**Kick-off: hot-plug fan module for our 2U rack server customer**

A data-centre customer changes failed fans while the server runs. They need a cooling fan module that a technician can swap by hand, from above, with the lid off. Six stand side by side.

**Cooling and power**
- Each module carries off 150 W with a 15 K air rise, with inlet air up to 50 °C, for 50,000 hours.
- Supply is 12 V, at most 1.2 A per slot.

**Fit**
- Slot pitch is 70 mm. The lid is 70 mm above the cage deck, on which the module lands. There is 60 mm along the airflow.
- The cage will be punched to suit the module.
- The fan keeps the standard outline, 60 x 60 x 38 mm within 0.5, with 4.3 mm holes on a 50 mm square, for our test fixtures.
- The system board's header is fixed. Its open shroud is 8.7 x 11.7 mm and 7 deep, with a keyway 2 wide and 1.5 deep, and 2 x 3 pins at 3.0 mm pitch, 0.64 square and 5.8 long. It is centred 18 mm left of the fan axis seen from the inlet, midway along the depth. Its inner floor is 10.2 mm below the deck's top.
- Pins: 12 V, ground, speed control, speed signal, and two for a two-colour status lamp, which must be seen from above.

**Handling**
- No tools, one hand, one way in. It locks itself when seated.
- Release takes at most 15 N, after at least 3 mm of deliberate movement.
- Hands push and pull with 40 N, and may press the release with 50 N.
- The header may be 0.4 mm off each way. Ground connects first, then power, then signals.

**Making it**
- 200,000 a year, at a works cost under US$9.
- Moulded parts are UL 94 V-0.
- We make small fans and stamped metalwork. Final assembly is by hand, with small presses and no welding.

## Design

## What the slot leaves over

The heat sets the air: 150 W / (1.09 kg/m³ × 1,005 J/kgK × 15 K) = 9.1 l/s at 50 °C, against the server's resistance. The hand sets the loads: 40 N up through the grip, 40 N down into the header, and 50 N on the release.

Room is short where the hand comes in. A carrier round a 60 mm fan stands 64 mm high, which leaves 6 mm under the lid. It is 40.3 mm deep, which leaves 19.7 mm along the airflow.

| Choice | Taken | Rejected, and why |
|---|---|---|
| Grip | Cap with a scallop at each side | Fixed top handle: about 20 mm of finger room, 6 available. Front handle: about 25 mm, 19.7 available |
| Carrier | Bent sheet steel | Grilles and latch moulded on the fan: breaks the standard outline. Moulded carrier: spokes and ring of 2.5 instead of 1.6 mm close about 250 mm² more per face (9 × 0.9 × 19 + 0.9 × 151, less the crossings) |
| Latch spring | Steel leaf, 0.6 mm | Plastic leaf: 2.7 mm thick for the same stiffness, and it creeps because the slot always holds it bent |
| Plug | Floating | Fixed: the shroud gives 0.15 mm a side, the header may be 0.4 off |
| Bearings | Ball | Sleeve: cheaper, but a poor bet for 50,000 h in 50 °C air |

## One strip of steel round the fan

The bracket is a U of 1 mm galvanised steel: a floor and two grilles, 38.3 mm apart inside. A tab bent up at the left carries the latch. One die makes floor, guards and latch mount, which serves the cost aim. Nine curved spokes and a ring leave about 45% of the fan's 60 x 60 face open. With spokes alone, the windows near the corners would be about 13 mm wide, and might let a 12 mm test finger through. With the ring none is wider than 9.2 mm. The finger's slimmer tip may still reach the blades, 6 mm behind the front grille's face; that is to be tested, and if it does, a second ring must narrow the windows.

Two countersunk screws pull the fan's lower corners against the rear grille. Above, two 0.3 mm pads on the fan fill the gap to the front grille, and the cap's skirts pinch the grilles on the fan. So I use only two screws; whether the fan then stays free of rattle is to be tested.

## Fingers in, thumb on the latch

The cap's scallops cut 13 mm into each side. At 70 mm pitch, facing scallops leave the thumb about 19 mm outside the latch's rolled end. Below the scallops, the hollow corners between the fan's flanges take the fingertips.

Four square-topped barbs on the cap stand in eyes in the grilles. At 40 N each bears 10 N on 4.6 × 0.84 mm, about 3 MPa.

## A latch that lets go under the thumb

The leaf is 15 mm wide and bends above the tab, 45.8 mm below the thumb. It leans out by 5°. I set the cage wall 1.5 mm outside the tab, clear of rivet heads that stand 1.2 mm proud. The catch stands 2.3 mm out of the leaf and must then move in 4.1 mm, which is about 7.5 mm at the thumb. The slot already holds the leaf partly in, so the thumb itself moves 3.3 to 4.2 mm, depending on wall and play. A catch 0.5 mm lower would take 0.5 × 7.5 / 4.1 = 0.9 mm off that, and let go after 2.4 mm in some slots.

- Force: 3 × 206,000 × 0.27 × 7.5 / 45.8³ = 13.0 N.
- Stress at the tab's top: 13.0 × 45.8 / 0.9 = 662 MPa, so the leaf must be hardened.

The fan is the stop: the leaf meets the shroud at about 10 mm of thumb travel, then a raised rib at about 11.5 mm. Root stress there is near 1,000 MPa, so the hardness must be held. A pad on the shroud backs the tab's top. The leaf is riveted, since we don't weld.

## Finding the header blind

The plug floats 0.5 mm each way in a keyhole in the floor. Its 1 mm nose chamfer finds the shroud before the key enters. Lips under the floor take the push and wings above it take the pull. A finger drops into the keyhole's far end and locks the plug without a screw.

All header pins are equally long, so the sockets are staggered: ground lowest, 12 V 0.8 mm higher, signals and lamp another 0.8 mm. With the plug pushed up through its 0.2 mm of play, the last sockets still overlap their pins by 2.4 mm.

## Air and motor

Five blades run at 8,500 rpm inside a 0.65 to 0.9 mm tip gap. They advance 144 mm a turn, so with no slip 144 mm × 142 /s × 1,555 mm² = 32 l/s. I count on about 20 l/s in free air, still to be tested.

Each blade turns through 60° of its 72° share, so the wheel draws from a plain two-plate mould. Seven such blades would overlap and need slides.

The motor hangs on four struts. A brass tube holds two 3 x 8 bearings, 19.8 mm between centres, and eleven ribs stiffen the seat against rocking. I estimate the lowest critical speed at 11,700 rpm, to be tested.

## Light at the top

An LED stands in the cap, with its leads in a rib down the front grille. A light pipe from near the board would need some 60 mm and a sure aim at its source. The rib and the offset plug also stop the module from entering backwards.

## Pieces and how they are made

| Piece | Material | Process, and what it asks |
|---|---|---|
| Bracket | Galvanised steel DX51D | Progressive die; reliefs beside the tab |
| Latch | Steel C45 | Stamped and curled soft, hardened, painted; radii of at least 1.5 thicknesses |
| Grip cap | PC-ABS V0 | Mould with two slides for the barbs |
| Rib | PC-ABS V0 | Two-plate mould; windows over the hooks save slides |
| Fan frame | PBT-GF30 V0 | Moulded round the tube, four slides |
| Bearing tube | Brass C360 | Turned; bearing seats true to the outside |
| Impeller | PBT-GF30 V0 | Two-plate mould, staked, balanced with putty |
| Plug | PA6 V0 | Mould with two slides for the contact windows |
| Driver board | FR4 | Surface mount on a ring |
| Preload spring | Stainless 304 | Coiled |
| Hub label | PET | Die-cut |

Bought: motor stator and rotor, bearings, shim, clip, rivets, screws, LED and crimp contacts.

## Order of assembly

1. Mould the frame round the tube. Solder the board to the stator and glue the stator on the tube.
2. Fit the bearings. Press and stake the impeller on the rotor, balance it, add the spring and pass the shaft through. Fit shim, clip and label.
3. Push the contacts into the plug.
4. Rivet the latch to the bracket.
5. Drop the plug into the keyhole and slide it 9.5 mm home, with the fan lying beside on its leads.
6. Slide the fan in from the side opposite the latch and drive two screws.
7. Snap on the rib with the lamp, then the cap.

## Check against the brief

| Target | Verdict |
|---|---|
| 150 W at 15 K, 50 °C inlet | To be tested with both grilles on; needs 9.1 l/s in the server, whose resistance we must ask of the customer |
| 12 V, 1.2 A | 10 W / 12 V = 0.83 A by rating; to be tested |
| 50,000 h | Not shown: the bearings' grease life at their running heat must be worked out, then tested |
| 70 mm pitch | Met: 67.4 over the free catch |
| 70 mm under the lid | Met: 68.1 to the lamp's dome |
| 60 mm along the air | Met: 50.4 over the cap |
| Standard fan outline within 0.5 | Met: 60.3 over the latch pad, 38.3 over the front pads; 4.3 holes on 50 |
| Fixed header | Sizes met: nose 8.4 x 11.4 in 8.7 x 11.7, reaching 10 below the deck's top where 10.2 is free, key 1.5 x 1.4 in 2 x 1.5. Open: the keyway's place and the pins' order, to be had from the customer; our key sits 1.5 off centre |
| Header 0.4 off | Met if the cage holds the module within 0.25: the plug floats 0.5 each way and the shroud gives 0.15, less 0.4 |
| Ground, power, signals | Met: 0.8 mm steps |
| Lamp seen from above | Met: its dome stands 2.1 above the cap |
| No tools, one hand, one way in, self-locking | Laid out for it, with a ramped catch and a plug 18 off the axis; not shown until tried in a cage |
| Release at most 15 N | 13.0 N by calculation, which leaves 2 N for friction at the catch. A leaf of 0.63 mm would take it all (13.0 × 1.05³ = 15 N), so the strip's thickness must be held; to be tested |
| Release movement at least 3 mm | Met by calculation: 3.3 to 4.2 mm, depending on wall and play |
| 40 N push and pull | Barbs about 3 MPa, plug lips about 12 MPa; whole module to be tested |
| 50 N on the release | To be tested |
| V-0 mouldings | V-0 grades are called for; their UL cards must show it down to 0.8 mm, the frame's lips over the leads |
| 200,000 a year | Served by dies and moulds; the time for hand assembly has still to be worked out |
| US$9 | Not costed, which must be done before release; served by the one-piece bracket, slide-free rib and impeller, and snaps |

Weak spots that stay open:
- The cap needs an estimated 40 N on each corner to snap on, so it wants a small press.
- The plug's locking tooth stands 0.4 mm under the floor, so the cage's deck must be punched away there too.
- There is no gasket, so some air leaks back round the module. If that leaves less than 9.1 l/s, the cage needs a sealing strip.

design.py (build123d, millimetres) builds the pieces and their assembly, and ends with product, the parts list, where each made piece names the folder of its shop programs. Its other words: bodies: what moves as one, the first standing still; joins: how the copies of a body hold; joints: a tree, each at 0 in the pose drawn; flexible: thin and springy; stops: copies that meet at the end of a range; cables: drawn only; order: each copy with the way it comes from, and how far; show: about six seconds of the product at work; stands: false if it is held, hung or bolted down; mounted: what a wall, door or bench holds; set: formed after fitting; part_of: the larger machine; limbs: a latch, tab or flap that bends as part of its piece; yearly: how many are made in a year; spec: the ratings, loads, sizes and flows of such a product; tools: tool points with their payload.

FILE: design.py
"""Hot-plug server fan module: a 60 x 38 fan in a steel carrier with grip cap, latch, status lamp and blind-mate plug."""
import math

from build123d import *


DRAFT, PLAY = 1, 0.2

# Standard fan 60 x 38, with four holes of 4.3 on a 50 square
FAN, FAN_DEPTH, FAN_PITCH, FAN_HOLE, FAN_CORNER, FLANGE = 60, 38, 50, 4.3, 3.5, 4

# Carrier: heights count from the underside of the floor
WIDTH, HEIGHT, SHEET, BEND_R = 61, 64, 1, 1
INSIDE = FAN_DEPTH + 0.3  # between the grilles
FACE = INSIDE / 2 + SHEET
AXIS_Z = 34
OPENING, OPENING_D, DISC_D, RING_D, GRILLE_CORNER = 54, 63.6, 28, 48, 3  # the ring across the spokes stops a test finger's 12 mm shank; the reach of its slimmer tip is to be tested
SPOKES, SPOKE_W, SPOKE_START = 9, 1.6, 18  # the rear grille repeats the front one
SPOKE_ARC = [(13, -1), (21, 15), (33, 32)]  # radius, angle
TAB_X, TAB_H, TAB_CORNER, RELIEF_W = -31.3, 19.5, 2, 3
FLOOR_LEFT, FLOOR_RIGHT = -27.5, 26
EYE_X, EYE_Z, EYE_W, EYE_H = 26, 59, 5.4, 3  # square-edged eyes for the cap's barbs, under its lugs
NOTCH_W, NOTCH_H = 5.8, 5  # a notch across the front bend for the rib's foot and the lamp's leads

# Two countersunk fan screws draw the fan's lower corners against the rear grille
SCREW_D, SCREW_PITCH, SCREW_L, SCREW_HEAD, SCREW_HOLE, SCREW_LAND = 5, 1.6, 8, 6.6, 5.2, 11

# Latch
LEAF_W, LEAF_T, LEAF_Z, LEAF_CORNER = 15, 0.6, 2, 1.5
LEAF_LEAN, LEAF_STOP = 5, 8
LEAF = [(TAB_H - LEAF_Z, LEAF_LEAN, 3), (36.2, -45, 1.2), (4.5, 40, 1.2), (3.9, 200, 0.9)]  # leg, outward bend, inside radius
CATCH_W, CATCH_L, CATCH_H, CATCH_AT = 9.5, 5, 2.3, 31  # a louvre with flat flanks
RIVETS = [(-3, 6.3), (3, 12.7)]  # y, z
RIVET_D, RIVET_WALL, RIVET_HEAD, RIVET_HOLE = 2.5, 0.3, 4, 2.6

# Cap
CAP_W, CAP_T, CAP_Y, CAP_BOW = 60.5, 2, 22.4, 28
SKIRT_W, SKIRT_T, SKIRT_H, LUG_R = 60, 1.7, 8.5, 4
SKIRT_IN = FACE - 0.04  # the skirts pinch the grilles on the fan's upper corners
SCALLOP_R, SCALLOP_X = 15.5, 32.5
SOCKET_R, SOCKET_H = 4.2, 3.2
BARB_W, BARB_L, BARB_TOP, BARB_H = EYE_W - 0.8, 0.8, EYE_Z + EYE_H / 2 - 0.3, 2.6  # with room under the eye's edge to spring in

# Rib and lamp: the rib covers the leads of a 3 mm LED, whose flange lies between its head and the cap
LED_D, LED_H, LED_FLANGE_D, LED_FLANGE_T, LED_PITCH, LED_PIN, LED_PIN_L = 3, 5.2, 3.8, 1, 2.54, 0.5, 4
RIB_W, RIB_WALL, RIB_Z, RIB_TOP, RIB_Y = 6, 1.2, 1.5, HEIGHT - LED_FLANGE_T - 0.1, 1.7
WEB_T, WEB_GAP, WEB_ZS = 1, 1.8, (10, 18, AXIS_Z, 52, RIB_TOP - 0.5)  # slotted webs pinch the leads and carry the lamp
JOG_Z, JOG_R, JOG_ANGLE = 48, 7, 30
LENS_Y = RIB_Y + 2 * JOG_R * (1 - math.cos(math.radians(JOG_ANGLE)))
HOOKS = [(-1, AXIS_Z - 7.2), (1, AXIS_Z + 7.2)]  # side, z
HOOK_X, HOOK_Y, HOOK_T, HOOK_L, HOOK_BARB, WINDOW_W = 1.9, SHEET + PLAY, 1, 6.4, 0.7, 1.3  # the hooks behind the windows
SLOT_X, SLOT_W = HOOK_X - 0.15, 1.9

# Fan frame and impeller: their z runs from the outlet face to the inlet
SHROUD_D, BORE, MOUTH = 63, 57.2, 58
SEAT_D, SEAT_T, RIM_T = 32.6, 2.6, 1.6  # motor seat
BRACES, BRACE_W = 12, 1.6  # ribs from boss to rim keep the motor from rocking; the leads' window takes the place of one
BOSS_D, BOSS_H, RECESS_D, SLEEVE_D = 19, 5.6, 16, 12.4  # the sleeve grips the bearing tube up to the stator
STRUTS, STRUT_W, WIRE_ANGLE = 4, 2, 240
CHANNEL_W, CHANNEL_H, WIRE_R, WIRE_PITCH, WIRE_D = 2.4, 3.1, 12.2, 2.2, 1
KEEPER_L, KEEPER_W, KEEPER_T, KEEPERS = 2.4, 1.3, 0.8, [(19.5, 1), (25.5, -1)]  # lips over the leads: radius, side
PROP_W, PROP_H = 2.4, 3.5  # a pad on the shroud backs the top of the latch's tab
CREST_R, CREST_L = 33, 15  # the rib behind the latch rises to meet the leaf's step when the thumb presses on
PAD_D = 6.5  # pads round the upper holes reach the front grille
LABEL_D, LABEL_T, LABEL_Z = 29, 0.05, 0.2
HUB_D, HUB_Z, HUB_TOP, HUB_LEAN, HUB_SEAT, HUB_GRIP = 34, 5, 35, 0.7, 3.5, 0.04
NOSE_D, NOSE_TOP = 22.4, 35.8
POCKETS, POCKET_R, POCKET_L, POCKET_W, POCKET_Z = 8, 8.8, 5.6, 2.6, 34.1  # for balancing putty, 0.4 g mm each
STUDS, STUD_R, STUD_D, STUD_HOLE, STUD_HEAD_D, STUD_HEAD_H = 3, 8, 2, 2.25, 3.5, 1  # staked through the rotor cup
BLADES, TIP_D, BLADE_SWEEP, BLADE_START = 5, 56, -20, 11
BLADE = [(9, 0, 1.4), (15, -13, 2.2), (21, -27, 2.6), (27, -43, 2.5), (33, -60, 1.5)]  # z, angle, width

# Motor
TUBE_D, TUBE_BORE, TUBE_Z, TUBE_TOP = 10, 7, 3.2, 27
TUBE_SEAT = 8.02  # the bearings slip in, with retaining compound
GROOVE_D, GROOVE_Z, GROOVE_W, KNURL_Z, KNURL_L = 9.2, 9, 1, 8, 3
SHAFT_D, RACE_D, BALLS_D, BALL, BEARING_D, BEARING_W = 3, 4.6, 5.5, 1.6, 8, 4  # ball bearing 693
CLIP_D, CLIP_GROOVE, CLIP_T, SHIM_D, SHIM_T = 6, 2.3, 0.6, 6, 0.5
CLIP_Z = TUBE_Z - SHIM_T - CLIP_T
SHAFT_Z, END_PLAY = CLIP_Z - 1.1, 0.4
SPRING_D, SPRING_WIRE, SPRING_L, SPRING_FREE = 4.2, 0.4, 4.3, 6.5
BOARD_D, BOARD_BORE, BOARD_T, WIRE_HOLE = 28.6, SLEEVE_D + 0.4, 1, 0.8
STATOR_D, STATOR_Z, STACK, COIL = 24, 12, 12, 2
PIN_D, PIN_HOLE, PINS = 0.8, 1, [(-10.2, 3.7), (-10.2, -3.7), (10.2, -3.7)]
CUP_D, CUP_T, CUP_Z, CUP_TOP, MAGNET_BORE = 30, 0.8, 10, 33.3, 25

# Plug for the server maker's own header: an open shroud 8.7 x 11.7 and 7 deep, with a keyway and 2 x 3 pins of 0.64 square, 5.8 long
PLUG_W, PLUG_L, PLUG_X, PLUG_OUT, PLUG_TOP, PLUG_FLOAT, PLUG_PITCH, PLUG_LEAD = 8.4, 11.4, -18, 10, 2.5, 0.5, 3, 1
KEY_W, KEY_H = 1.5, 1.4
LIP_W, LIP_OUT, LIP_T, WING_W, PLUG_SLIDE = 6, 1.8, 1.5, 11.4, 9.5  # lips under the floor, wings over it
FINGER_W, FINGER_T, SLOT_END = 3, 1, PLUG_SLIDE + PLUG_W / 2 + KEY_H + PLUG_FLOAT
TOOTH_H = 1.4  # the finger's tooth reaches through the floor, and stays in when the plug rocks in its play
CELL_D, FUNNEL_D, FUNNEL_L, THROAT_D, LANCE_W, LANCE_L, LANCE_TOP = 1.8, 2.8, 1, 1.1, 1, 2, 6.4
CONTACT_D, CONTACT_L, CONTACT_Z, STAGGER = 1.65, 9.5, 1.4 - PLUG_OUT, 0.8
WAYS = [(-1, 1, 1), (1, 1, 0), (-1, 0, 2), (1, 0, 2), (-1, -1, 2), (1, -1, 2)]  # column, row, turn to make: 12 V, ground, PWM, tach, lamp, lamp
CELLS = [Location((column * PLUG_PITCH / 2, row * PLUG_PITCH, CONTACT_Z + turn * STAGGER), (0, 0, 90 - 90 * column)) for column, row, turn in WAYS]

ON_FLOOR = (Align.CENTER, Align.CENTER, Align.MIN)
SCREWS = [(side * FAN_PITCH / 2, AXIS_Z - FAN_PITCH / 2) for side in (-1, 1)]
WIRE_HOLES = [((k - 1.5) * WIRE_PITCH, -WIRE_R) for k in range(4)]


def polar(radius, angle):
    return radius * math.cos(math.radians(angle)), radius * math.sin(math.radians(angle))


def turned(*points, mode=Mode.ADD):
    """Revolves an outline of (radius, z) points in the open BuildPart."""
    with BuildSketch(Plane.XZ) as outline:
        Polygon(*points, align=None)
    return revolve(outline.sketch, Axis.Z, mode=mode)


def air_opening():
    with BuildSketch() as opening:
        Circle(OPENING_D / 2)
        Rectangle(OPENING, OPENING, mode=Mode.INTERSECT)
    return opening.sketch


def grille_windows(rear):
    with BuildSketch() as windows:
        with Locations((0, AXIS_Z)):
            add(air_opening())
            Circle((RING_D + SPOKE_W) / 2, mode=Mode.SUBTRACT)
            Circle((RING_D - SPOKE_W) / 2)
            Circle(DISC_D / 2, mode=Mode.SUBTRACT)
            with BuildLine(mode=Mode.PRIVATE) as spoke:
                ThreePointArc(*[polar(*point) for point in SPOKE_ARC])
            with PolarLocations(0, SPOKES, SPOKE_START):
                SlotArc(spoke.edge(), SPOKE_W, mode=Mode.SUBTRACT)
        if rear:
            with Locations(*SCREWS):
                Circle(SCREW_LAND / 2, mode=Mode.SUBTRACT)
        fillet(windows.vertices(), 0.6)
    return windows.sketch


def cap_eyes():
    with BuildSketch() as eyes:
        with Locations((-EYE_X, EYE_Z), (EYE_X, EYE_Z)):
            RectangleRounded(EYE_W, EYE_H, 0.5)
    return eyes.sketch


def hook_slots():
    with BuildSketch() as slots:
        with Locations(*[(side * (SLOT_X + SLOT_W / 2), z) for side, z in HOOKS]):
            RectangleRounded(SLOT_W, HOOK_L + 2 * PLAY, 0.5)
    return slots.sketch


def plug_cutout():
    """A keyhole: the plug's lips drop through the notches, and it slides to the closed end."""
    with BuildSketch() as cutout:
        with Locations((SLOT_END, 0)):
            Rectangle(SLOT_END + PLUG_W / 2 + PLUG_FLOAT, PLUG_L + 2 * PLUG_FLOAT, align=(Align.MAX, Align.CENTER))
        with Locations((PLUG_SLIDE, 0)):
            Rectangle(LIP_W + 2 * PLUG_FLOAT, PLUG_L + 2 * (LIP_OUT + PLUG_FLOAT))
        fillet(cutout.vertices(), 0.5)
    return cutout.sketch


def make_bracket():
    outer = BEND_R + SHEET
    with BuildPart() as bracket:
        with BuildSketch(Plane.YZ):
            RectangleRounded(2 * FACE, 2 * HEIGHT, outer, align=(Align.CENTER, Align.MIN))
            offset(amount=-SHEET, mode=Mode.SUBTRACT)
            split(bisect_by=Plane.XZ.offset(-HEIGHT), keep=Keep.TOP)
        extrude(amount=WIDTH / 2, both=True)
        fillet(bracket.edges().filter_by(Axis.Y).group_by(Axis.Z)[-1], GRILLE_CORNER)
        with BuildSketch(Plane.XZ.offset(FACE)):
            add([grille_windows(rear=False), cap_eyes(), hook_slots()])
            RectangleRounded(NOTCH_W, 2 * NOTCH_H, 0.5)
        extrude(amount=-outer - SHEET, mode=Mode.SUBTRACT)
        with BuildSketch(Plane((0, FACE, 0), (-1, 0, 0), (0, 1, 0))):
            add([grille_windows(rear=True), cap_eyes()])
        extrude(amount=-SHEET, mode=Mode.SUBTRACT)
        with Locations(*[Location((x, FACE, z), (-90, 0, 0)) for x, z in SCREWS]):
            CounterSinkHole(SCREW_HOLE / 2, SCREW_HEAD / 2, SHEET, 90)
        with BuildSketch():
            with Locations((PLUG_X, 0)):
                add(plug_cutout())
            with Locations((FLOOR_LEFT, -LEAF_W / 2 - RELIEF_W)):
                RectangleRounded(10, 2 * FACE, 0.8, align=(Align.MAX, Align.MIN))
            with Locations((FLOOR_RIGHT, 0)):
                Rectangle(10, 2 * FACE, align=(Align.MIN, Align.CENTER))
        extrude(amount=outer, mode=Mode.SUBTRACT)
        with BuildSketch(Plane.XZ):  # the latch tab
            with BuildLine():
                FilletPolyline((FLOOR_LEFT, SHEET), (TAB_X + SHEET, SHEET), (TAB_X + SHEET, TAB_H), radius=BEND_R)
                FilletPolyline((FLOOR_LEFT, 0), (TAB_X, 0), (TAB_X, TAB_H), radius=outer)
                Line((FLOOR_LEFT, 0), (FLOOR_LEFT, SHEET))
                Line((TAB_X, TAB_H), (TAB_X + SHEET, TAB_H))
            make_face()
        extrude(amount=LEAF_W / 2, both=True)
        fillet([edge for edge in bracket.edges().filter_by(Axis.X) if abs(edge.center().Z - TAB_H) < 0.01 and edge.center().X < -FAN / 2], TAB_CORNER)
        with Locations(Plane.YZ.offset(TAB_X)), Locations(*RIVETS):
            Cylinder(RIVET_HOLE / 2, 2 * SHEET, mode=Mode.SUBTRACT)
    return bracket.part


def make_latch():
    with BuildLine() as path:
        end, way = Vector(0, 0), Vector(0, 1)
        for length, angle, radius in LEAF:
            Line(end, end + way * length)
            bend = JernArc(end + way * length, way, radius + LEAF_T / 2, angle)
            end, way = bend @ 1, bend % 1
    catch_at = (Plane.XZ * path.edges().sort_by(SortBy.LENGTH)[-1]).position_at(CATCH_AT, PositionMode.LENGTH)
    catch_plane = Location(catch_at, (0, -90 - LEAF_LEAN, 0))
    with BuildPart() as latch:
        with BuildSketch():
            Rectangle(LEAF_T, LEAF_W)
        sweep(path=Plane.XZ * path.wire())
        fillet(latch.edges().filter_by(Axis.X).group_by(Axis.Z)[0], LEAF_CORNER)
        with Locations(Plane.YZ), Locations(*[(y, z - LEAF_Z) for y, z in RIVETS]):
            Cylinder(RIVET_HOLE / 2, 2 * LEAF_T, mode=Mode.SUBTRACT)
        for face, mode in ((LEAF_T / 2, Mode.ADD), (-LEAF_T / 2, Mode.SUBTRACT)):
            foot = [(x, side * CATCH_W / 2, face) for x in (-CATCH_L, 0) for side in (-1, 1)]
            crest = [(0, side * (CATCH_W / 2 - CATCH_H), face + CATCH_H) for side in (-1, 1)]
            with Locations(catch_plane):
                ConvexPolyhedron(foot + crest, mode=mode)
    return latch.part


def make_rivet():
    """As set: the flange lies inside the tab, the rolled end on the leaf."""
    grip, bore, roll = LEAF_T + SHEET, RIVET_D / 2 - RIVET_WALL, 0.6
    with BuildPart() as rivet:
        turned((bore, -RIVET_WALL), (RIVET_HEAD / 2, -RIVET_WALL), (RIVET_HEAD / 2, 0), (RIVET_D / 2, 0),
               (RIVET_D / 2, grip), (RIVET_HEAD / 2, grip), (RIVET_HEAD / 2, grip + roll), (bore, grip + roll))
        fillet(rivet.edges().group_by(Axis.Z)[-1], 0.5)
    return rivet.part


def make_screw():
    """Its origin lies in the top of its head."""
    head, shank = SCREW_HEAD / 2, SCREW_D / 2
    with BuildPart() as screw:
        turned((0, 0), (head, 0), (shank, shank - head), (shank, 1 - SCREW_L), (shank - 0.6, -SCREW_L), (0, -SCREW_L))
        with BuildSketch():
            with PolarLocations(0, 2, angular_range=180):
                Rectangle(3.8, 0.9)
        extrude(amount=-2, mode=Mode.SUBTRACT)
    return screw.part


def u_section(radius, depth):
    """A round nose toward -y, whose flanks run back with draft."""
    flare = radius + depth * math.tan(math.radians(DRAFT))
    with BuildSketch() as section:
        with BuildLine():
            Polyline((-radius, 0), (-flare, depth), (flare, depth), (radius, 0))
            ThreePointArc((radius, 0), (0, -radius), (-radius, 0))
        make_face()
    return section.sketch


def cap_skirt():
    """The skirt over the rear grille, with a lug at each end and a square-topped barb on each lug."""
    half, lean = SKIRT_W / 2, SKIRT_H * math.tan(math.radians(DRAFT))
    with BuildPart() as skirt:
        with BuildSketch(Plane.YZ):
            Polygon((SKIRT_IN, 0), (SKIRT_IN + lean, -SKIRT_H), (SKIRT_IN + SKIRT_T - lean, -SKIRT_H), (SKIRT_IN + SKIRT_T, 0), align=None)
        extrude(amount=half, both=True)
        with BuildSketch(Plane.XZ) as lugs:
            Polygon((-half, 0), (lean - half, -SKIRT_H), (half - lean, -SKIRT_H), (half, 0), align=None)
            with Locations((0, AXIS_Z - HEIGHT)):
                add(air_opening(), mode=Mode.SUBTRACT)
            fillet(lugs.vertices().group_by(Axis.Y)[0], LUG_R)
        extrude(amount=-CAP_Y, mode=Mode.INTERSECT)
        with BuildSketch(Plane.YZ.offset(-EYE_X), Plane.YZ.offset(EYE_X)):
            with Locations((SKIRT_IN, BARB_TOP - HEIGHT)):
                Polygon((PLAY, 0), (-BARB_L, 0), (-BARB_L, -0.5), (PLAY, -BARB_H), align=None)
        extrude(amount=BARB_W / 2, both=True)
    return skirt.part


def make_cap():
    """Its origin lies under the middle of the plate."""
    front = [(-CAP_W / 2, -CAP_Y), (0, -CAP_BOW), (CAP_W / 2, -CAP_Y)]
    with BuildPart() as cap:
        with BuildSketch() as plate:
            with BuildLine():
                Polyline(front[0], (-CAP_W / 2, CAP_Y), (CAP_W / 2, CAP_Y), front[2])
                ThreePointArc(*front)
            make_face()
            with GridLocations(2 * SCALLOP_X, 0, 2, 1):
                Circle(SCALLOP_R, mode=Mode.SUBTRACT)
            fillet(plate.vertices(), 1)
        extrude(amount=CAP_T)
        fillet(cap.edges().group_by(Axis.Z)[-1], 0.7)
        with PolarLocations(0, 2):
            add(cap_skirt())
        for radius, depth, height, mode in ((SOCKET_R, LENS_Y - 0.5, SOCKET_H, Mode.ADD), (RIB_W / 2 + PLAY, LENS_Y, SKIRT_H, Mode.SUBTRACT)):
            with BuildSketch():  # the socket for the rib's head
                with Locations((0, -FACE - LENS_Y)):
                    add(u_section(radius, depth))
            extrude(amount=-height, mode=mode)
        with Locations((0, -FACE - LENS_Y)):
            Hole(LED_D / 2 + 0.1)
    return cap.part


def rib_body(radius):
    """It stands on the front grille's face, and steps out at its head to give the lamp room."""
    with BuildLine() as path:
        rise = Line((-RIB_Y, RIB_Z), (-RIB_Y, JOG_Z))
        out = JernArc(rise @ 1, rise % 1, JOG_R, JOG_ANGLE)
        back = JernArc(out @ 1, out % 1, JOG_R, -JOG_ANGLE)
        Line(back @ 1, (-LENS_Y, RIB_TOP))
    with BuildPart() as body:
        with BuildSketch(Plane.XY.offset(RIB_Z)):
            with Locations((0, -RIB_Y)):
                add(u_section(radius, LENS_Y + 1))
        sweep(path=Plane.YZ * path.wire())
        split(bisect_by=Plane.XZ)
    return body.part


def rib_channel():
    """The room for the leads, over the closed foot and between the webs."""
    with BuildPart() as channel:
        with BuildSketch(Plane.XZ):
            with Locations((0, RIB_Z + WEB_T)):
                Rectangle(RIB_W, HEIGHT, align=(Align.CENTER, Align.MIN))
            with Locations(*[(side * (WEB_GAP + RIB_W) / 2, z) for side in (-1, 1) for z in WEB_ZS]):
                Rectangle(RIB_W, WEB_T, mode=Mode.SUBTRACT)
        extrude(amount=RIB_W, taper=DRAFT / 2)
        add(rib_body(RIB_W / 2 - RIB_WALL), mode=Mode.INTERSECT)
    return channel.part


def rib_windows():
    """The room through which the mould reaches the hooks' barbs."""
    with BuildPart() as windows:
        with BuildSketch(Plane.XZ.offset(-HOOK_Y)):
            with Locations(*[(side * (HOOK_X - WINDOW_W / 2), z) for side, z in HOOKS]):
                Rectangle(WINDOW_W, HOOK_L)
        extrude(amount=HOOK_Y + RIB_Y + RIB_W / 2, taper=-DRAFT / 2)
    return windows.part


def make_rib():
    back, tip = HOOK_X + HOOK_T, HOOK_Y + 1.5
    hook = [(HOOK_X, -0.5), (back, -0.5), (back - 0.05, tip), (HOOK_X + 0.3, tip), (HOOK_X - HOOK_BARB, HOOK_Y + 0.2), (HOOK_X - HOOK_BARB, HOOK_Y), (HOOK_X, HOOK_Y)]
    with BuildPart() as rib:
        add(rib_body(RIB_W / 2))
        fillet(rib.edges().group_by(Axis.Z)[0].sort_by(Axis.Y)[:3], 0.8)
        add(rib_channel(), mode=Mode.SUBTRACT)
        with BuildSketch(Plane.XZ):  # a tongue in the bracket's notch locates the foot and lines the leads' way
            with Locations((0, RIB_Z)):
                Rectangle(NOTCH_W - PLAY, NOTCH_H - RIB_Z - 0.4, align=(Align.CENTER, Align.MIN))
            with Locations((0, RIB_Z + WEB_T)):
                Rectangle(2 * HOOK_X, NOTCH_H, align=(Align.CENTER, Align.MIN), mode=Mode.SUBTRACT)
        extrude(amount=-SHEET - 0.1)
        for side, z in HOOKS:
            with BuildSketch(Plane.XY.offset(z)):
                Polygon(*[(side * x, y) for x, y in hook][::side], align=None)
            extrude(amount=HOOK_L / 2, both=True)
        add(rib_windows(), mode=Mode.SUBTRACT)
    return rib.part


def make_led():
    with BuildPart() as led:
        Cylinder(LED_D / 2, LED_H - LED_D / 2, align=ON_FLOOR)
        with Locations((0, 0, LED_H - LED_D / 2)):
            Sphere(LED_D / 2)
        Cylinder(LED_FLANGE_D / 2, LED_FLANGE_T, align=ON_FLOOR)
        with GridLocations(0, LED_PITCH, 1, 2):
            Box(LED_PIN, LED_PIN, LED_PIN_L, align=(Align.CENTER, Align.CENTER, Align.MAX))
    return led.part

def frame_outside():
    """Flanges, shroud, its four ribs and the tab's prop, before the bore is cut."""
    thin = FLANGE - 0.4
    with BuildPart() as outside:
        with BuildSketch():
            RectangleRounded(FAN, FAN, FAN_CORNER)
        extrude(amount=FAN_DEPTH)
        turned((SHROUD_D / 2, FLANGE), (0.75 * FAN, thin), (0.75 * FAN, FAN_DEPTH - thin), (SHROUD_D / 2, FAN_DEPTH - FLANGE), mode=Mode.SUBTRACT)
        with BuildSketch():
            with PolarLocations(SHROUD_D / 2, 4, 45):
                Rectangle(2, 1)
        extrude(amount=FAN_DEPTH)
        with BuildSketch(Plane.XZ.rotated((0, 0, 135))):
            with Locations((0, FAN_DEPTH / 2)):
                Polygon((SHROUD_D / 2, -CREST_L / 2 - 3), (CREST_R, -CREST_L / 2), (CREST_R, CREST_L / 2), (SHROUD_D / 2, CREST_L / 2 + 3), align=None)
        extrude(amount=0.5, both=True)
        with BuildSketch(Plane.YZ.offset(TAB_X + SHEET)):
            with Locations((TAB_H - AXIS_Z - PROP_H / 2, FAN_DEPTH / 2)):
                Rectangle(PROP_H, PROP_W)
        extrude(amount=FAN / 6, taper=-DRAFT)
    return outside.part


def over_keepers(start, height):
    """A block on each lip's outline."""
    with BuildPart() as blocks:
        with Locations(*[(radius, side * (CHANNEL_W - KEEPER_W) / 2, start) for radius, side in KEEPERS]):
            Box(KEEPER_L, KEEPER_W, height, align=ON_FLOOR)
    return blocks.part.rotate(Axis.Z, WIRE_ANGLE)


def wire_channel():
    """The leads' way: a window under the board, a groove along one strut, and a notch in the flange."""
    with BuildPart() as channel:
        with BuildSketch():
            with Locations((WIRE_R, 0)):
                RectangleRounded(3.6, 4 * WIRE_PITCH, 1)
                Rectangle(FAN / 2, CHANNEL_W, align=(Align.MIN, Align.CENTER))
        extrude(amount=CHANNEL_H)
        with Locations((SHROUD_D / 2 + 0.1, 0)):
            Box(6, CHANNEL_W, FLANGE, align=(Align.MIN, Align.CENTER, Align.MIN))
    return channel.part.rotate(Axis.Z, WIRE_ANGLE)


def make_frame():
    seat, boss, recess, sleeve, label, inlet = SEAT_D / 2, BOSS_D / 2, RECESS_D / 2, SLEEVE_D / 2, LABEL_D / 2 + PLAY, FAN_DEPTH - FLANGE
    with BuildPart(mode=Mode.PRIVATE) as duct:
        turned((0, 0), (SHROUD_D / 2, 0), (BORE / 2, FLANGE), (BORE / 2 + 0.3, inlet), (SHROUD_D / 2, FAN_DEPTH), (0, FAN_DEPTH))
        with BuildSketch(Plane.XZ):
            Polygon(*[(x * (MOUTH / 2 + flare), z) for x in (1, -1) for flare, z in ((0.1, 0), (0, FLANGE), (0, inlet), (0.1, FAN_DEPTH))[::x]], align=None)
        flats = extrude(amount=FAN, both=True, mode=Mode.INTERSECT)
        add(flats.rotate(Axis.Z, 90), mode=Mode.INTERSECT)
    with BuildPart() as frame:
        add(frame_outside())
        add(duct.part, mode=Mode.SUBTRACT)
        with Locations((0, FAN_PITCH / 2, FAN_DEPTH)), GridLocations(FAN_PITCH, 0, 2, 1):
            Cylinder(PAD_D / 2, INSIDE - FAN_DEPTH, align=ON_FLOOR)
        with GridLocations(FAN_PITCH, FAN_PITCH, 2, 2):
            Hole(FAN_HOLE / 2)
        turned((recess + 0.1, LABEL_Z), (label, LABEL_Z), (label, 0), (seat - 0.1, 0), (seat, FLANGE), (seat - RIM_T, FLANGE), (seat - RIM_T - 0.1, SEAT_T),
               (boss + 0.1, SEAT_T), (boss, BOSS_H), (sleeve + 0.1, BOSS_H), (sleeve, STATOR_Z), (0, STATOR_Z), (0, TUBE_Z), (recess, TUBE_Z))
        Hole(GROOVE_D / 2)
        with BuildSketch(Plane.XY.offset(SEAT_T)):
            with Locations(*PolarLocations((boss + seat - RIM_T) / 2, BRACES, WIRE_ANGLE).locations[1:]):
                Rectangle(seat - boss, BRACE_W)
        extrude(amount=FLANGE - SEAT_T, taper=DRAFT)
        for k in range(STRUTS):
            width = STRUT_W + (CHANNEL_W if k == 0 else 0)
            with BuildSketch(Plane.YZ.rotated((0, 0, WIRE_ANGLE + k * 360 / STRUTS)).offset(seat - 0.6)):
                Polygon((0.1 - width / 2, 0), (width / 2 - 0.1, 0), (width / 2, FLANGE), (-width / 2, FLANGE), align=None)
            extrude(amount=SHROUD_D / 2 - seat + 0.6)
        add(wire_channel(), mode=Mode.SUBTRACT)
        add(over_keepers(0, KEEPER_T))
        add(over_keepers(KEEPER_T, FLANGE), mode=Mode.SUBTRACT)
        add(make_tube(), mode=Mode.SUBTRACT)
    return frame.part


def make_tube():
    """A groove and a knurl, between the bearing seats, key it in the frame."""
    outside, seat, bore = TUBE_D / 2, TUBE_SEAT / 2, TUBE_BORE / 2
    with BuildPart() as tube:
        turned((seat, TUBE_Z), (outside, TUBE_Z), (outside, GROOVE_Z), (GROOVE_D / 2, GROOVE_Z), (GROOVE_D / 2, GROOVE_Z + GROOVE_W), (outside, GROOVE_Z + GROOVE_W),
               (outside, TUBE_TOP), (seat, TUBE_TOP), (seat, TUBE_TOP - BEARING_W), (bore, TUBE_TOP - BEARING_W), (bore, TUBE_Z + BEARING_W), (seat, TUBE_Z + BEARING_W))
        chamfer(tube.edges().group_by(Axis.Z)[-1].sort_by(SortBy.RADIUS)[-1], 0.3)
    return tube.part


def blade_points(angle, across):
    """Root and tip of a line across a blade, shifted sideways by across; both lie beyond hub and tip."""
    return [polar(r, angle + turn + math.degrees(across / r)) for r, turn in ((HUB_D / 2 - 1.4, 0), (TIP_D / 2 + 1.5, BLADE_SWEEP))]


def blade_shadow():
    """The wedge under a blade, from its middle to just past its leading edge."""
    top, lead, width = BLADE[-1]
    with BuildPart() as wedge:
        for z, angle, _ in BLADE:
            with BuildSketch(Plane.XY.offset(z)):
                Polygon(*blade_points(lead, -width / 2 - 0.3 - (top - z) / 30), *blade_points(angle, 0)[::-1], align=None)
        loft()
    return wedge.part


def impeller_wheel():
    """The hub's wall is drafted toward the inlet above each blade, and toward the outlet under it; its seat centres it on the cup."""
    hub, bore, parting = HUB_D / 2, CUP_D / 2, BLADE[0][0]
    with BuildPart() as blade:
        for z, angle, width in BLADE:
            with BuildSketch(Plane.XY.offset(z)):
                Polygon(*blade_points(angle, -width / 2), *blade_points(angle, width / 2)[::-1], align=None)
        loft()
        Cylinder(TIP_D / 2, HUB_TOP, align=ON_FLOOR, mode=Mode.INTERSECT)
    with BuildPart() as land:
        add(blade_shadow())
        turned((0, parting), (hub, parting), (hub + HUB_LEAN, HUB_TOP), (0, HUB_TOP), mode=Mode.INTERSECT)
    with BuildPart() as impeller:
        turned((0, HUB_Z), (hub - 0.1, HUB_Z), (hub, parting), (hub - HUB_LEAN, HUB_TOP), (0, HUB_TOP))
        fillet(impeller.edges().group_by(Axis.Z)[-1], 1.8)
        with PolarLocations(0, BLADES):
            add(blade.part + land.part)
        turned((0, HUB_Z), (bore + 0.5, HUB_Z), (bore + 0.1, CUP_TOP - HUB_SEAT - 1), (bore - HUB_GRIP, CUP_TOP - HUB_SEAT),
               (bore - HUB_GRIP, CUP_TOP - 0.8), (bore - 0.8, CUP_TOP), (0, CUP_TOP), mode=Mode.SUBTRACT)
        turned((0, HUB_TOP), (NOSE_D / 2 + 0.5, HUB_TOP), (NOSE_D / 2, NOSE_TOP), (0, NOSE_TOP))
        with BuildSketch(Plane.XY.offset(POCKET_Z)):
            with PolarLocations(POCKET_R, POCKETS):
                SlotOverall(POCKET_L, POCKET_W, rotation=90)
        extrude(amount=NOSE_TOP - POCKET_Z, mode=Mode.SUBTRACT)
    return impeller.part


def make_impeller():
    """As set: its studs are hot-staked inside the cup."""
    with BuildPart() as impeller:
        add(impeller_wheel())
        with Locations((0, 0, CUP_TOP - CUP_T - STUD_HEAD_H)), PolarLocations(STUD_R, STUDS):
            Cylinder(STUD_D / 2, STUD_HEAD_H + CUP_T, align=ON_FLOOR)
            Cylinder(STUD_HEAD_D / 2, STUD_HEAD_H, align=ON_FLOOR)
    return impeller.part


def make_stator():
    """Four wound teeth, two pins on which the winding ends, and a third that holds the board's far side."""
    tooth, shoe = 4, STATOR_D / 2 - 1.8
    with BuildPart() as stator:
        with BuildSketch(Plane.XY.offset(STATOR_Z)):
            with PolarLocations(shoe, 4, 45):
                Rectangle(3, 12, align=(Align.MIN, Align.CENTER))
                Rectangle(shoe, tooth, align=(Align.MAX, Align.CENTER))
            Circle(TUBE_D / 2 + 2)
            Circle(STATOR_D / 2, mode=Mode.INTERSECT)
            Circle(TUBE_D / 2 + 0.02, mode=Mode.SUBTRACT)
        extrude(amount=STACK)
        for k in range(4):
            with BuildSketch(Plane.YZ.rotated((0, 0, 45 + 90 * k)).offset(shoe)):
                with Locations((0, STATOR_Z + STACK / 2)):
                    RectangleRounded(tooth + 2 * COIL, STACK + 2 * COIL, COIL)
            extrude(amount=-3)
        with Locations(Pos(Z=BOSS_H + BOARD_T)), Locations(*PINS):
            Cylinder(1.1, STATOR_Z + 1 - BOSS_H - BOARD_T, align=ON_FLOOR)
            Cylinder(PIN_D / 2, 2 * (BOARD_T + 1))
    return stator.part


def make_rotor():
    """Steel cup, ring magnet and shaft; the shaft is ground g5, so that the spring can slide the inner ring.
    Under a knock, the collar round the spring meets the tube before the shaft reaches the label."""
    shaft, cup, groove, magnet_top = SHAFT_D / 2, CUP_D / 2, CLIP_GROOVE / 2, STATOR_Z + STACK + 2
    well, collar, stop = SPRING_D / 2 + 0.4, TUBE_D / 2 - 0.4, TUBE_TOP + END_PLAY
    with BuildPart() as rotor:
        turned((0, SHAFT_Z), (shaft - 0.2, SHAFT_Z), (shaft, SHAFT_Z + 0.2), (shaft, CLIP_Z), (groove, CLIP_Z), (groove, CLIP_Z + CLIP_T + 0.05), (shaft, CLIP_Z + CLIP_T + 0.05),
               (shaft, TUBE_TOP + SPRING_L), (well, TUBE_TOP + SPRING_L), (well, stop), (collar, stop), (collar, CUP_TOP - CUP_T), (cup - CUP_T, CUP_TOP - CUP_T), (cup - CUP_T, magnet_top),
               (MAGNET_BORE / 2, magnet_top), (MAGNET_BORE / 2, CUP_Z), (cup, CUP_Z), (cup, CUP_TOP - 1), (cup - 1, CUP_TOP), (0, CUP_TOP))
        with PolarLocations(STUD_R, STUDS):
            Hole(STUD_HOLE / 2)
    return rotor.part


def ring(outer, inner, height):
    with BuildPart() as part:
        Cylinder(outer / 2, height, align=ON_FLOOR)
        Hole(inner / 2)
    return part.part


def make_inner_ring():
    with BuildPart() as part:
        add(ring(RACE_D, SHAFT_D, BEARING_W))
        with Locations((0, 0, BEARING_W / 2)):
            Torus(BALLS_D / 2, BALL / 2 + 0.02, mode=Mode.SUBTRACT)
    return part.part


def make_outer_ring():
    """With its balls and shields."""
    shield, edge, outer = RACE_D / 2 + 0.05, BEARING_D / 2 - 0.6, BEARING_D / 2
    with BuildPart() as part:
        turned((edge, 0), (outer, 0), (outer, BEARING_W), (edge, BEARING_W), (edge, BEARING_W - 0.3), (shield, BEARING_W - 0.3), (shield, 0.3), (edge, 0.3))
        with Locations((0, 0, BEARING_W / 2)):
            Torus(BALLS_D / 2, BALL / 2)
    return part.part


def make_spring():
    return ring(SPRING_D, SPRING_D - 2 * SPRING_WIRE, SPRING_L)


def make_shim():
    return ring(SHIM_D, SHAFT_D + 0.05, SHIM_T)


def make_clip():
    with BuildPart() as clip:
        add(ring(CLIP_D, CLIP_GROOVE, CLIP_T))
        Box(CLIP_D, 0.85 * CLIP_GROOVE, CLIP_T, align=(Align.MIN, Align.CENTER, Align.MIN), mode=Mode.SUBTRACT)
    return clip.part


def make_board():
    with BuildPart() as board:
        add(ring(BOARD_D, BOARD_BORE, BOARD_T))
        with Locations(*PINS):
            Hole(PIN_HOLE / 2)
        with Locations(*WIRE_HOLES):
            Hole(WIRE_HOLE / 2)
    return board.part


def make_label():
    with BuildPart() as label:
        Cylinder(LABEL_D / 2, LABEL_T, align=ON_FLOOR)
    return label.part


def plug_cells():
    """Each cell has a funnel, a throat that is smaller than the contact's mouth, and a seat whose height says when the contact makes."""
    cells, throat, cell = [], THROAT_D / 2, CELL_D / 2
    for place in CELLS:
        nose, top = -PLUG_OUT - place.position.Z, PLUG_TOP - place.position.Z
        with BuildPart() as one:
            turned((0, nose), (FUNNEL_D / 2, nose), (throat, nose + FUNNEL_L), (throat, 0), (cell, 0), (cell + 0.1, top), (0, top))
        cells.append(place * one.part)
    return cells


def lance_windows():
    with BuildPart() as windows:
        with Locations(*CELLS), Locations((CELL_D / 4, 0, LANCE_TOP + 0.1)):
            Box(PLUG_W, LANCE_W + PLAY, LANCE_L + PLAY, align=(Align.MIN, Align.CENTER, Align.MAX))
    return windows.part


def make_plug():
    """Its origin lies in the floor's underside. Lips take the mating push, wings the pull, and a finger drops into the keyhole's far end."""
    side, tip, span = PLUG_W / 2, SLOT_END - PLUG_FLOAT, PLUG_L + 2 * LIP_OUT
    with BuildPart() as plug:
        with BuildSketch() as body:
            Rectangle(PLUG_W, PLUG_L)
        extrude(amount=SHEET)
        extrude(body.sketch, amount=-PLUG_OUT, taper=DRAFT / 2)
        chamfer(plug.edges().group_by(Axis.Z)[0], PLUG_LEAD)
        with BuildSketch(Plane.XZ.offset(-PLUG_PITCH / 2)):
            Polygon((side - 0.2, PLUG_LEAD - PLUG_OUT), (side + KEY_H - 0.1, PLUG_LEAD + KEY_H - PLUG_OUT), (side + KEY_H, SHEET), (side - 0.2, SHEET), align=None)
        extrude(amount=KEY_W / 2, both=True)
        with Locations((0, 0, -PLAY)):
            Box(LIP_W, span, LIP_T, align=(Align.CENTER, Align.CENTER, Align.MAX))
        with BuildSketch(Plane.XY.offset(SHEET)):
            Rectangle(WING_W, span)
            with GridLocations(0, PLUG_L + LIP_OUT, 1, 2):
                Rectangle(LIP_W + 2 * PLAY, LIP_OUT, mode=Mode.SUBTRACT)
        extrude(amount=PLUG_TOP - SHEET)
        with BuildSketch(Plane.XZ):
            Polygon((side, SHEET), (tip - 2, SHEET), (tip - 1, SHEET - TOOTH_H), (tip, SHEET - TOOTH_H), (tip, SHEET + FINGER_T), (side, SHEET + FINGER_T), align=None)
        extrude(amount=FINGER_W / 2, both=True)
        add([*plug_cells(), lance_windows()], mode=Mode.SUBTRACT)
    return plug.part


def make_contact():
    """A funnelled socket, a lance and a crimp barrel; its origin lies in its mouth."""
    tube, bore = CONTACT_D / 2, 0.45
    with BuildPart() as contact:
        turned((tube - 0.1, 0), (tube, 0), (tube, CONTACT_L), (0, CONTACT_L), (0, LANCE_TOP - 1), (bore, LANCE_TOP - 1), (bore, 0.5))
        with BuildSketch(Plane.XZ):
            Polygon((bore + 0.1, LANCE_TOP - LANCE_L), (tube + 0.5, LANCE_TOP), (bore + 0.1, LANCE_TOP), align=None)
        extrude(amount=LANCE_W / 2, both=True)
    return contact.part


BASE = Pos(Z=PLUG_OUT)
FAN_AT = BASE * Location((0, INSIDE / 2, AXIS_Z), (90, 0, 0))
MOTOR_AT = FAN_AT * Rot(Z=WIRE_ANGLE + 90)
WHEEL_AT = FAN_AT * Rot(Z=BLADE_START)
PLUG_AT = BASE * Pos(X=PLUG_X)
LED_AT = BASE * Pos(0, -FACE - LENS_Y, RIB_TOP)
BEARING_ZS = (TUBE_Z, TUBE_TOP - BEARING_W)
LEAF_X = TAB_X - LEAF_T / 2

if __name__ == "__main__":
    rivet, screw, inner_ring, outer_ring, contact = make_rivet(), make_screw(), make_inner_ring(), make_outer_ring(), make_contact()
    assembly = Compound(children=[
        BASE * make_bracket(),  # Bracket-1
        BASE * Pos(LEAF_X, 0, LEAF_Z) * make_latch(),  # Latch-1
        *[BASE * Location((TAB_X + SHEET, y, z), (0, -90, 0)) * rivet for y, z in RIVETS],  # Rivet
        BASE * Pos(Z=HEIGHT) * make_cap(),  # Grip cap-1
        BASE * Pos(Y=-FACE) * make_rib(),  # Rib-1
        LED_AT * make_led(),  # Status LED-1
        *[BASE * Location((x, FACE, z), (-90, 0, 0)) * screw for x, z in SCREWS],  # Fan screw
        FAN_AT * make_frame(),  # Fan frame-1
        FAN_AT * make_tube(),  # Bearing tube-1
        MOTOR_AT * Pos(Z=BOSS_H) * make_board(),  # Driver board-1
        MOTOR_AT * make_stator(),  # Motor stator-1
        WHEEL_AT * make_rotor(),  # Motor rotor-1
        WHEEL_AT * make_impeller(),  # Impeller-1
        *[FAN_AT * Pos(Z=z) * outer_ring for z in BEARING_ZS],  # Bearing outer ring
        *[FAN_AT * Pos(Z=z) * inner_ring for z in BEARING_ZS],  # Bearing inner ring
        FAN_AT * Pos(Z=TUBE_TOP) * make_spring(),  # Preload spring-1
        FAN_AT * Pos(Z=TUBE_Z - SHIM_T) * make_shim(),  # Shim-1
        FAN_AT * Pos(Z=CLIP_Z) * make_clip(),  # Clip-1
        FAN_AT * Pos(Z=LABEL_Z - LABEL_T) * make_label(),  # Hub label-1
        PLUG_AT * make_plug(),  # Plug-1
        *[PLUG_AT * cell * contact for cell in CELLS],  # Contact
    ])


FRONT, REAR, UP, DOWN, LEFT, RIGHT = [0, -1, 0], [0, 1, 0], [0, 0, 1], [0, 0, -1], [-1, 0, 0], [1, 0, 0]


def lead(k, colour, points):
    points = [*points, (PLUG_AT * CELLS[k] * Pos(Z=CONTACT_L), DOWN)]
    return {"d": WIRE_D, "finish": colour + " plastic", "through": [["carrier", list(place.position), way] for place, way in points]}


def fan_lead(k, colour):
    """From the board, under the strut's lips and through the flange; a loop of slack lets the plug go in before the fan."""
    strut, cell = FAN_AT * Rot(Z=WIRE_ANGLE), CELLS[k].position
    across, layer = (k // 2 - 0.5) * 1.1, (k in (1, 2)) * 1.1
    depth, out = KEEPER_T + 0.55 + layer, [polar(1, WIRE_ANGLE)[0], 0, polar(1, WIRE_ANGLE)[1]]
    return lead(k, colour, [
        (MOTOR_AT * Pos(*WIRE_HOLES[k], BOSS_H), REAR),
        (strut * Pos(WIRE_R + 1, across, depth), out),
        (strut * Pos(SHROUD_D / 2, across, depth), out),
        (strut * Pos(SHROUD_D / 2 + 1.8 - layer, across, FLANGE + 1), FRONT),
        (PLUG_AT * Pos(across - 2, 0, 6.4 + layer), FRONT),
        (PLUG_AT * Pos(-4.5, across - 10, 5.8 + layer), LEFT),
        (PLUG_AT * Pos(-5.5 - across, -4, 3.6 + layer), REAR),
        (PLUG_AT * Pos(cell.X - 1.5, cell.Y - (cell.X > 0), 4 + (cell.X > 0)), RIGHT)])


def lamp_lead(k, side, colour):
    """From a sleeved joint on the LED's leg, down the rib, through the notch and along the floor."""
    x, level = side * WIRE_D / 2, RIB_Z + WEB_T + 0.6
    return lead(k, colour, [
        (LED_AT * Pos(0, side * LED_PITCH / 2, -LED_PIN_L), DOWN),
        (BASE * Pos(x, -FACE - RIB_Y, JOG_Z), DOWN),
        (BASE * Pos(x, -FACE - RIB_Y, NOTCH_H), DOWN),
        (BASE * Pos(x, -FACE, level), REAR),
        (BASE * Pos(x, -FACE + 2 * FLANGE, level), REAR),
        (PLUG_AT * Pos(PLUG_W, side * 0.6 - PLUG_L / 2, level + 0.3), LEFT),
        (PLUG_AT * CELLS[k] * Pos(0, -side, CONTACT_L + 2), REAR)])


MOTOR = "fan motor, stator and outer rotor, for fan 60 x 38, 12 V 10 W 42 CFM 250 Pa, 8500 rpm"
BEARING = {"bought": "ball bearing 693 ZZ, 3 x 8 x 4", "material": "bearing steel", "finish": "steel"}
CONTACTS = [f"Contact-{k + 1}" for k in range(len(CELLS))]

product = {
    "name": "Hot-plug server fan module",
    "yearly": 200000,
    "part_of": "rack server",
    "stands": False,
    "mounted": ["Bracket-1"],

    "pieces": {
        "Bracket": {"folder": "bracket", "material": "galvanised steel DX51D", "finish": "zinc steel"},
        "Latch": {"folder": "latch", "material": "steel C45", "finish": "#a03c60 paint", "flexible": True},
        "Rivet": {"bought": "tubular rivet 2.5 x 0.3 x 3, DIN 7340, steel", "material": "zinc steel", "finish": "zinc steel", "grams": 0.07, "set": True},
        "Grip cap": {"folder": "cap", "material": "PC-ABS V0", "finish": "#3a3742 plastic"},
        "Rib": {"folder": "rib", "material": "PC-ABS V0", "finish": "#3a3742 plastic"},
        "Status LED": {"bought": "LED 3 mm, clear, green one way and amber the other, 2.1 V 10 mA", "material": "epoxy", "finish": "clear", "grams": 0.15},  # the server feeds it through its own resistor
        "Fan screw": {"bought": "fan screw 5 x 8, countersunk, thread-forming, cross recess", "material": "zinc steel", "finish": "zinc steel", "grams": 1,
                      "threads": [{"male": True, "d": SCREW_D, "pitch": -SCREW_PITCH, "from": [0, 0, -SHEET], "to": [0, 0, -SCREW_L]}]},
        "Fan frame": {"folder": "frame", "material": "PBT-GF30 V0", "finish": "black plastic"},
        "Bearing tube": {"folder": "tube", "material": "brass C360", "finish": "brass"},
        "Driver board": {"folder": "board", "material": "FR4", "finish": "green"},
        "Motor stator": {"bought": MOTOR, "material": "electrical steel and copper", "finish": "copper", "grams": 30},
        "Motor rotor": {"bought": MOTOR, "material": "steel and bonded ferrite", "finish": "zinc steel", "grams": 30},
        "Impeller": {"folder": "impeller", "material": "PBT-GF30 V0", "finish": "#26272d plastic", "set": True},
        "Bearing outer ring": {**BEARING, "grams": 0.6},
        "Bearing inner ring": {**BEARING, "grams": 0.25},
        "Preload spring": {"folder": "spring", "material": "stainless steel 304", "finish": "stainless steel"},
        "Shim": {"bought": "shim ring 3 x 6 x 0.5, steel, DIN 988", "material": "steel", "finish": "steel", "grams": 0.08},
        "Clip": {"bought": "DIN6799 2.3"},
        "Hub label": {"folder": "label", "material": "PET", "finish": "white plastic"},
        "Plug": {"folder": "plug", "material": "PA6 V0", "finish": "black plastic"},
        "Contact": {"bought": "crimp socket contact for 0.64 square pin, 26 AWG, 3 A", "material": "phosphor bronze", "finish": "gold", "grams": 0.1, "flexible": True},
    },
    "bodies": {
        "carrier": ["Bracket-1"],
        "rotor": ["Motor rotor-1", "Impeller-1", "Bearing inner ring-1", "Bearing inner ring-2", "Preload spring-1", "Shim-1", "Clip-1"],
    },
    "joins": [
        *[[rivet, piece, "stake"] for rivet in ("Rivet-1", "Rivet-2") for piece in ("Latch-1", "Bracket-1")],
        ["Fan frame-1", "Bearing tube-1", "overmould"],
        ["Motor stator-1", "Bearing tube-1", "glue"],
        ["Driver board-1", "Motor stator-1", "solder"],
        ["Bearing outer ring-1", "Bearing tube-1", "glue"],
        ["Bearing outer ring-2", "Bearing tube-1", "glue"],
        ["Impeller-1", "Motor rotor-1", "press"],
        ["Impeller-1", "Motor rotor-1", "stake"],
        ["Clip-1", "Motor rotor-1", "snap"],
        ["Hub label-1", "Fan frame-1", "glue"],
        *[[contact, "Plug-1", "snap"] for contact in CONTACTS],
        ["Plug-1", "Bracket-1", "snap"],
        ["Rib-1", "Bracket-1", "snap"],
        ["Grip cap-1", "Bracket-1", "snap"],
    ],
    "joints": [{"name": "spin", "type": "hinge", "on": "carrier", "moves": "rotor", "at": list(FAN_AT.position), "axis": REAR}],
    "limbs": [{"name": "latch", "of": "Latch-1", "box": [[-6, -LEAF_W, TAB_H - LEAF_Z], [3, LEAF_W, HEIGHT + 5]],
               "at": [LEAF_X, 0, PLUG_OUT + TAB_H], "axis": [0, 1, 0], "range": [0, LEAF_STOP]}],
    "stops": [{"joint": "latch", "at": LEAF_STOP, "between": ["latch", "Fan frame-1"]}],
    "cables": [*[fan_lead(k, colour) for k, colour in enumerate(("dark red", "black", "dark blue", "dark green"))], lamp_lead(4, -1, "dark brown"), lamp_lead(5, 1, "dark grey")],
    "order": [
        {"group": "fan", "steps": [
            {"put": ["Bearing tube-1"]},
            {"put": ["Fan frame-1"], "from": REAR, "travel": 30},  # moulded round the tube
            {"group": "stator", "steps": [{"put": ["Motor stator-1"]}, {"put": ["Driver board-1"], "from": REAR, "travel": 5}]},
            {"put": ["@stator"], "from": FRONT, "travel": 36},
            {"put": ["Bearing outer ring-1", "Bearing inner ring-1"], "from": REAR, "travel": 8},
            {"put": ["Bearing outer ring-2", "Bearing inner ring-2"], "from": FRONT, "travel": 16},
            {"group": "wheel", "steps": [
                {"put": ["Motor rotor-1"]},
                {"put": ["Impeller-1"], "from": FRONT, "travel": 30},  # the studs find their holes before the seat grips; staked, then balanced to G6.3 with putty
                {"put": ["Preload spring-1"], "from": REAR, "travel": 32}]},
            {"put": ["@wheel"], "from": FRONT, "travel": 40},
            {"put": ["Shim-1"], "from": REAR, "travel": 5},
            {"put": ["Clip-1"], "path": [[-4, 0, 0], [0, 5, 0]]},
            {"put": ["Hub label-1"], "from": REAR, "travel": 5}]},
        {"group": "plug", "steps": [{"put": ["Plug-1"]}, {"put": CONTACTS, "from": UP, "travel": 14}]},
        {"put": ["Bracket-1"]},
        {"put": ["Latch-1"], "from": LEFT, "travel": 10},
        {"put": ["Rivet-1", "Rivet-2"], "from": RIGHT, "travel": 5},
        {"put": ["@plug"], "path": [[PLUG_SLIDE, 0, 0], [0, 0, 75]]},  # on its leads, with the fan lying at the open side; the lamp is passed out through the notch
        {"put": ["@fan"], "from": RIGHT, "travel": 65},
        {"put": ["Fan screw-1", "Fan screw-2"], "from": REAR, "travel": 10},
        {"group": "lamp", "steps": [{"put": ["Rib-1"]}, {"put": ["Status LED-1"], "from": REAR, "travel": 8}]},
        {"put": ["@lamp"], "from": FRONT, "travel": 10},
        {"put": ["Grip cap-1"], "from": UP, "travel": 15},
    ],
    "show": [
        {"light": True, "seconds": 0.5},
        {"move": {"spin": 1440}, "seconds": 3.5, "steady": True},
        {"move": {"latch": LEAF_STOP}, "seconds": 1},
        {"move": {"latch": 0}, "seconds": 1},
    ],
    "spec": {
        "volts": 12, "watts": 10,
        "mates": [["Fan frame-1", "fan 60"]],
        "swap": {"pull": UP, "grip": "Grip cap-1", "release": "latch", "tools": False},
        "air": {"in": FRONT, "watts": 150, "rise": 15},
        "amps": {"Contact-1": 0.83, "Contact-2": 0.83},
        "loads": [{"on": "Grip cap-1", "newtons": 40, "way": UP},  # drawing the module
                  {"on": "Plug-1", "newtons": 40, "way": UP, "at": [PLUG_X, 0, 0]},  # mating it
                  {"joint": "latch", "newtons": 50}],  # a thumb against the stop
    },
}
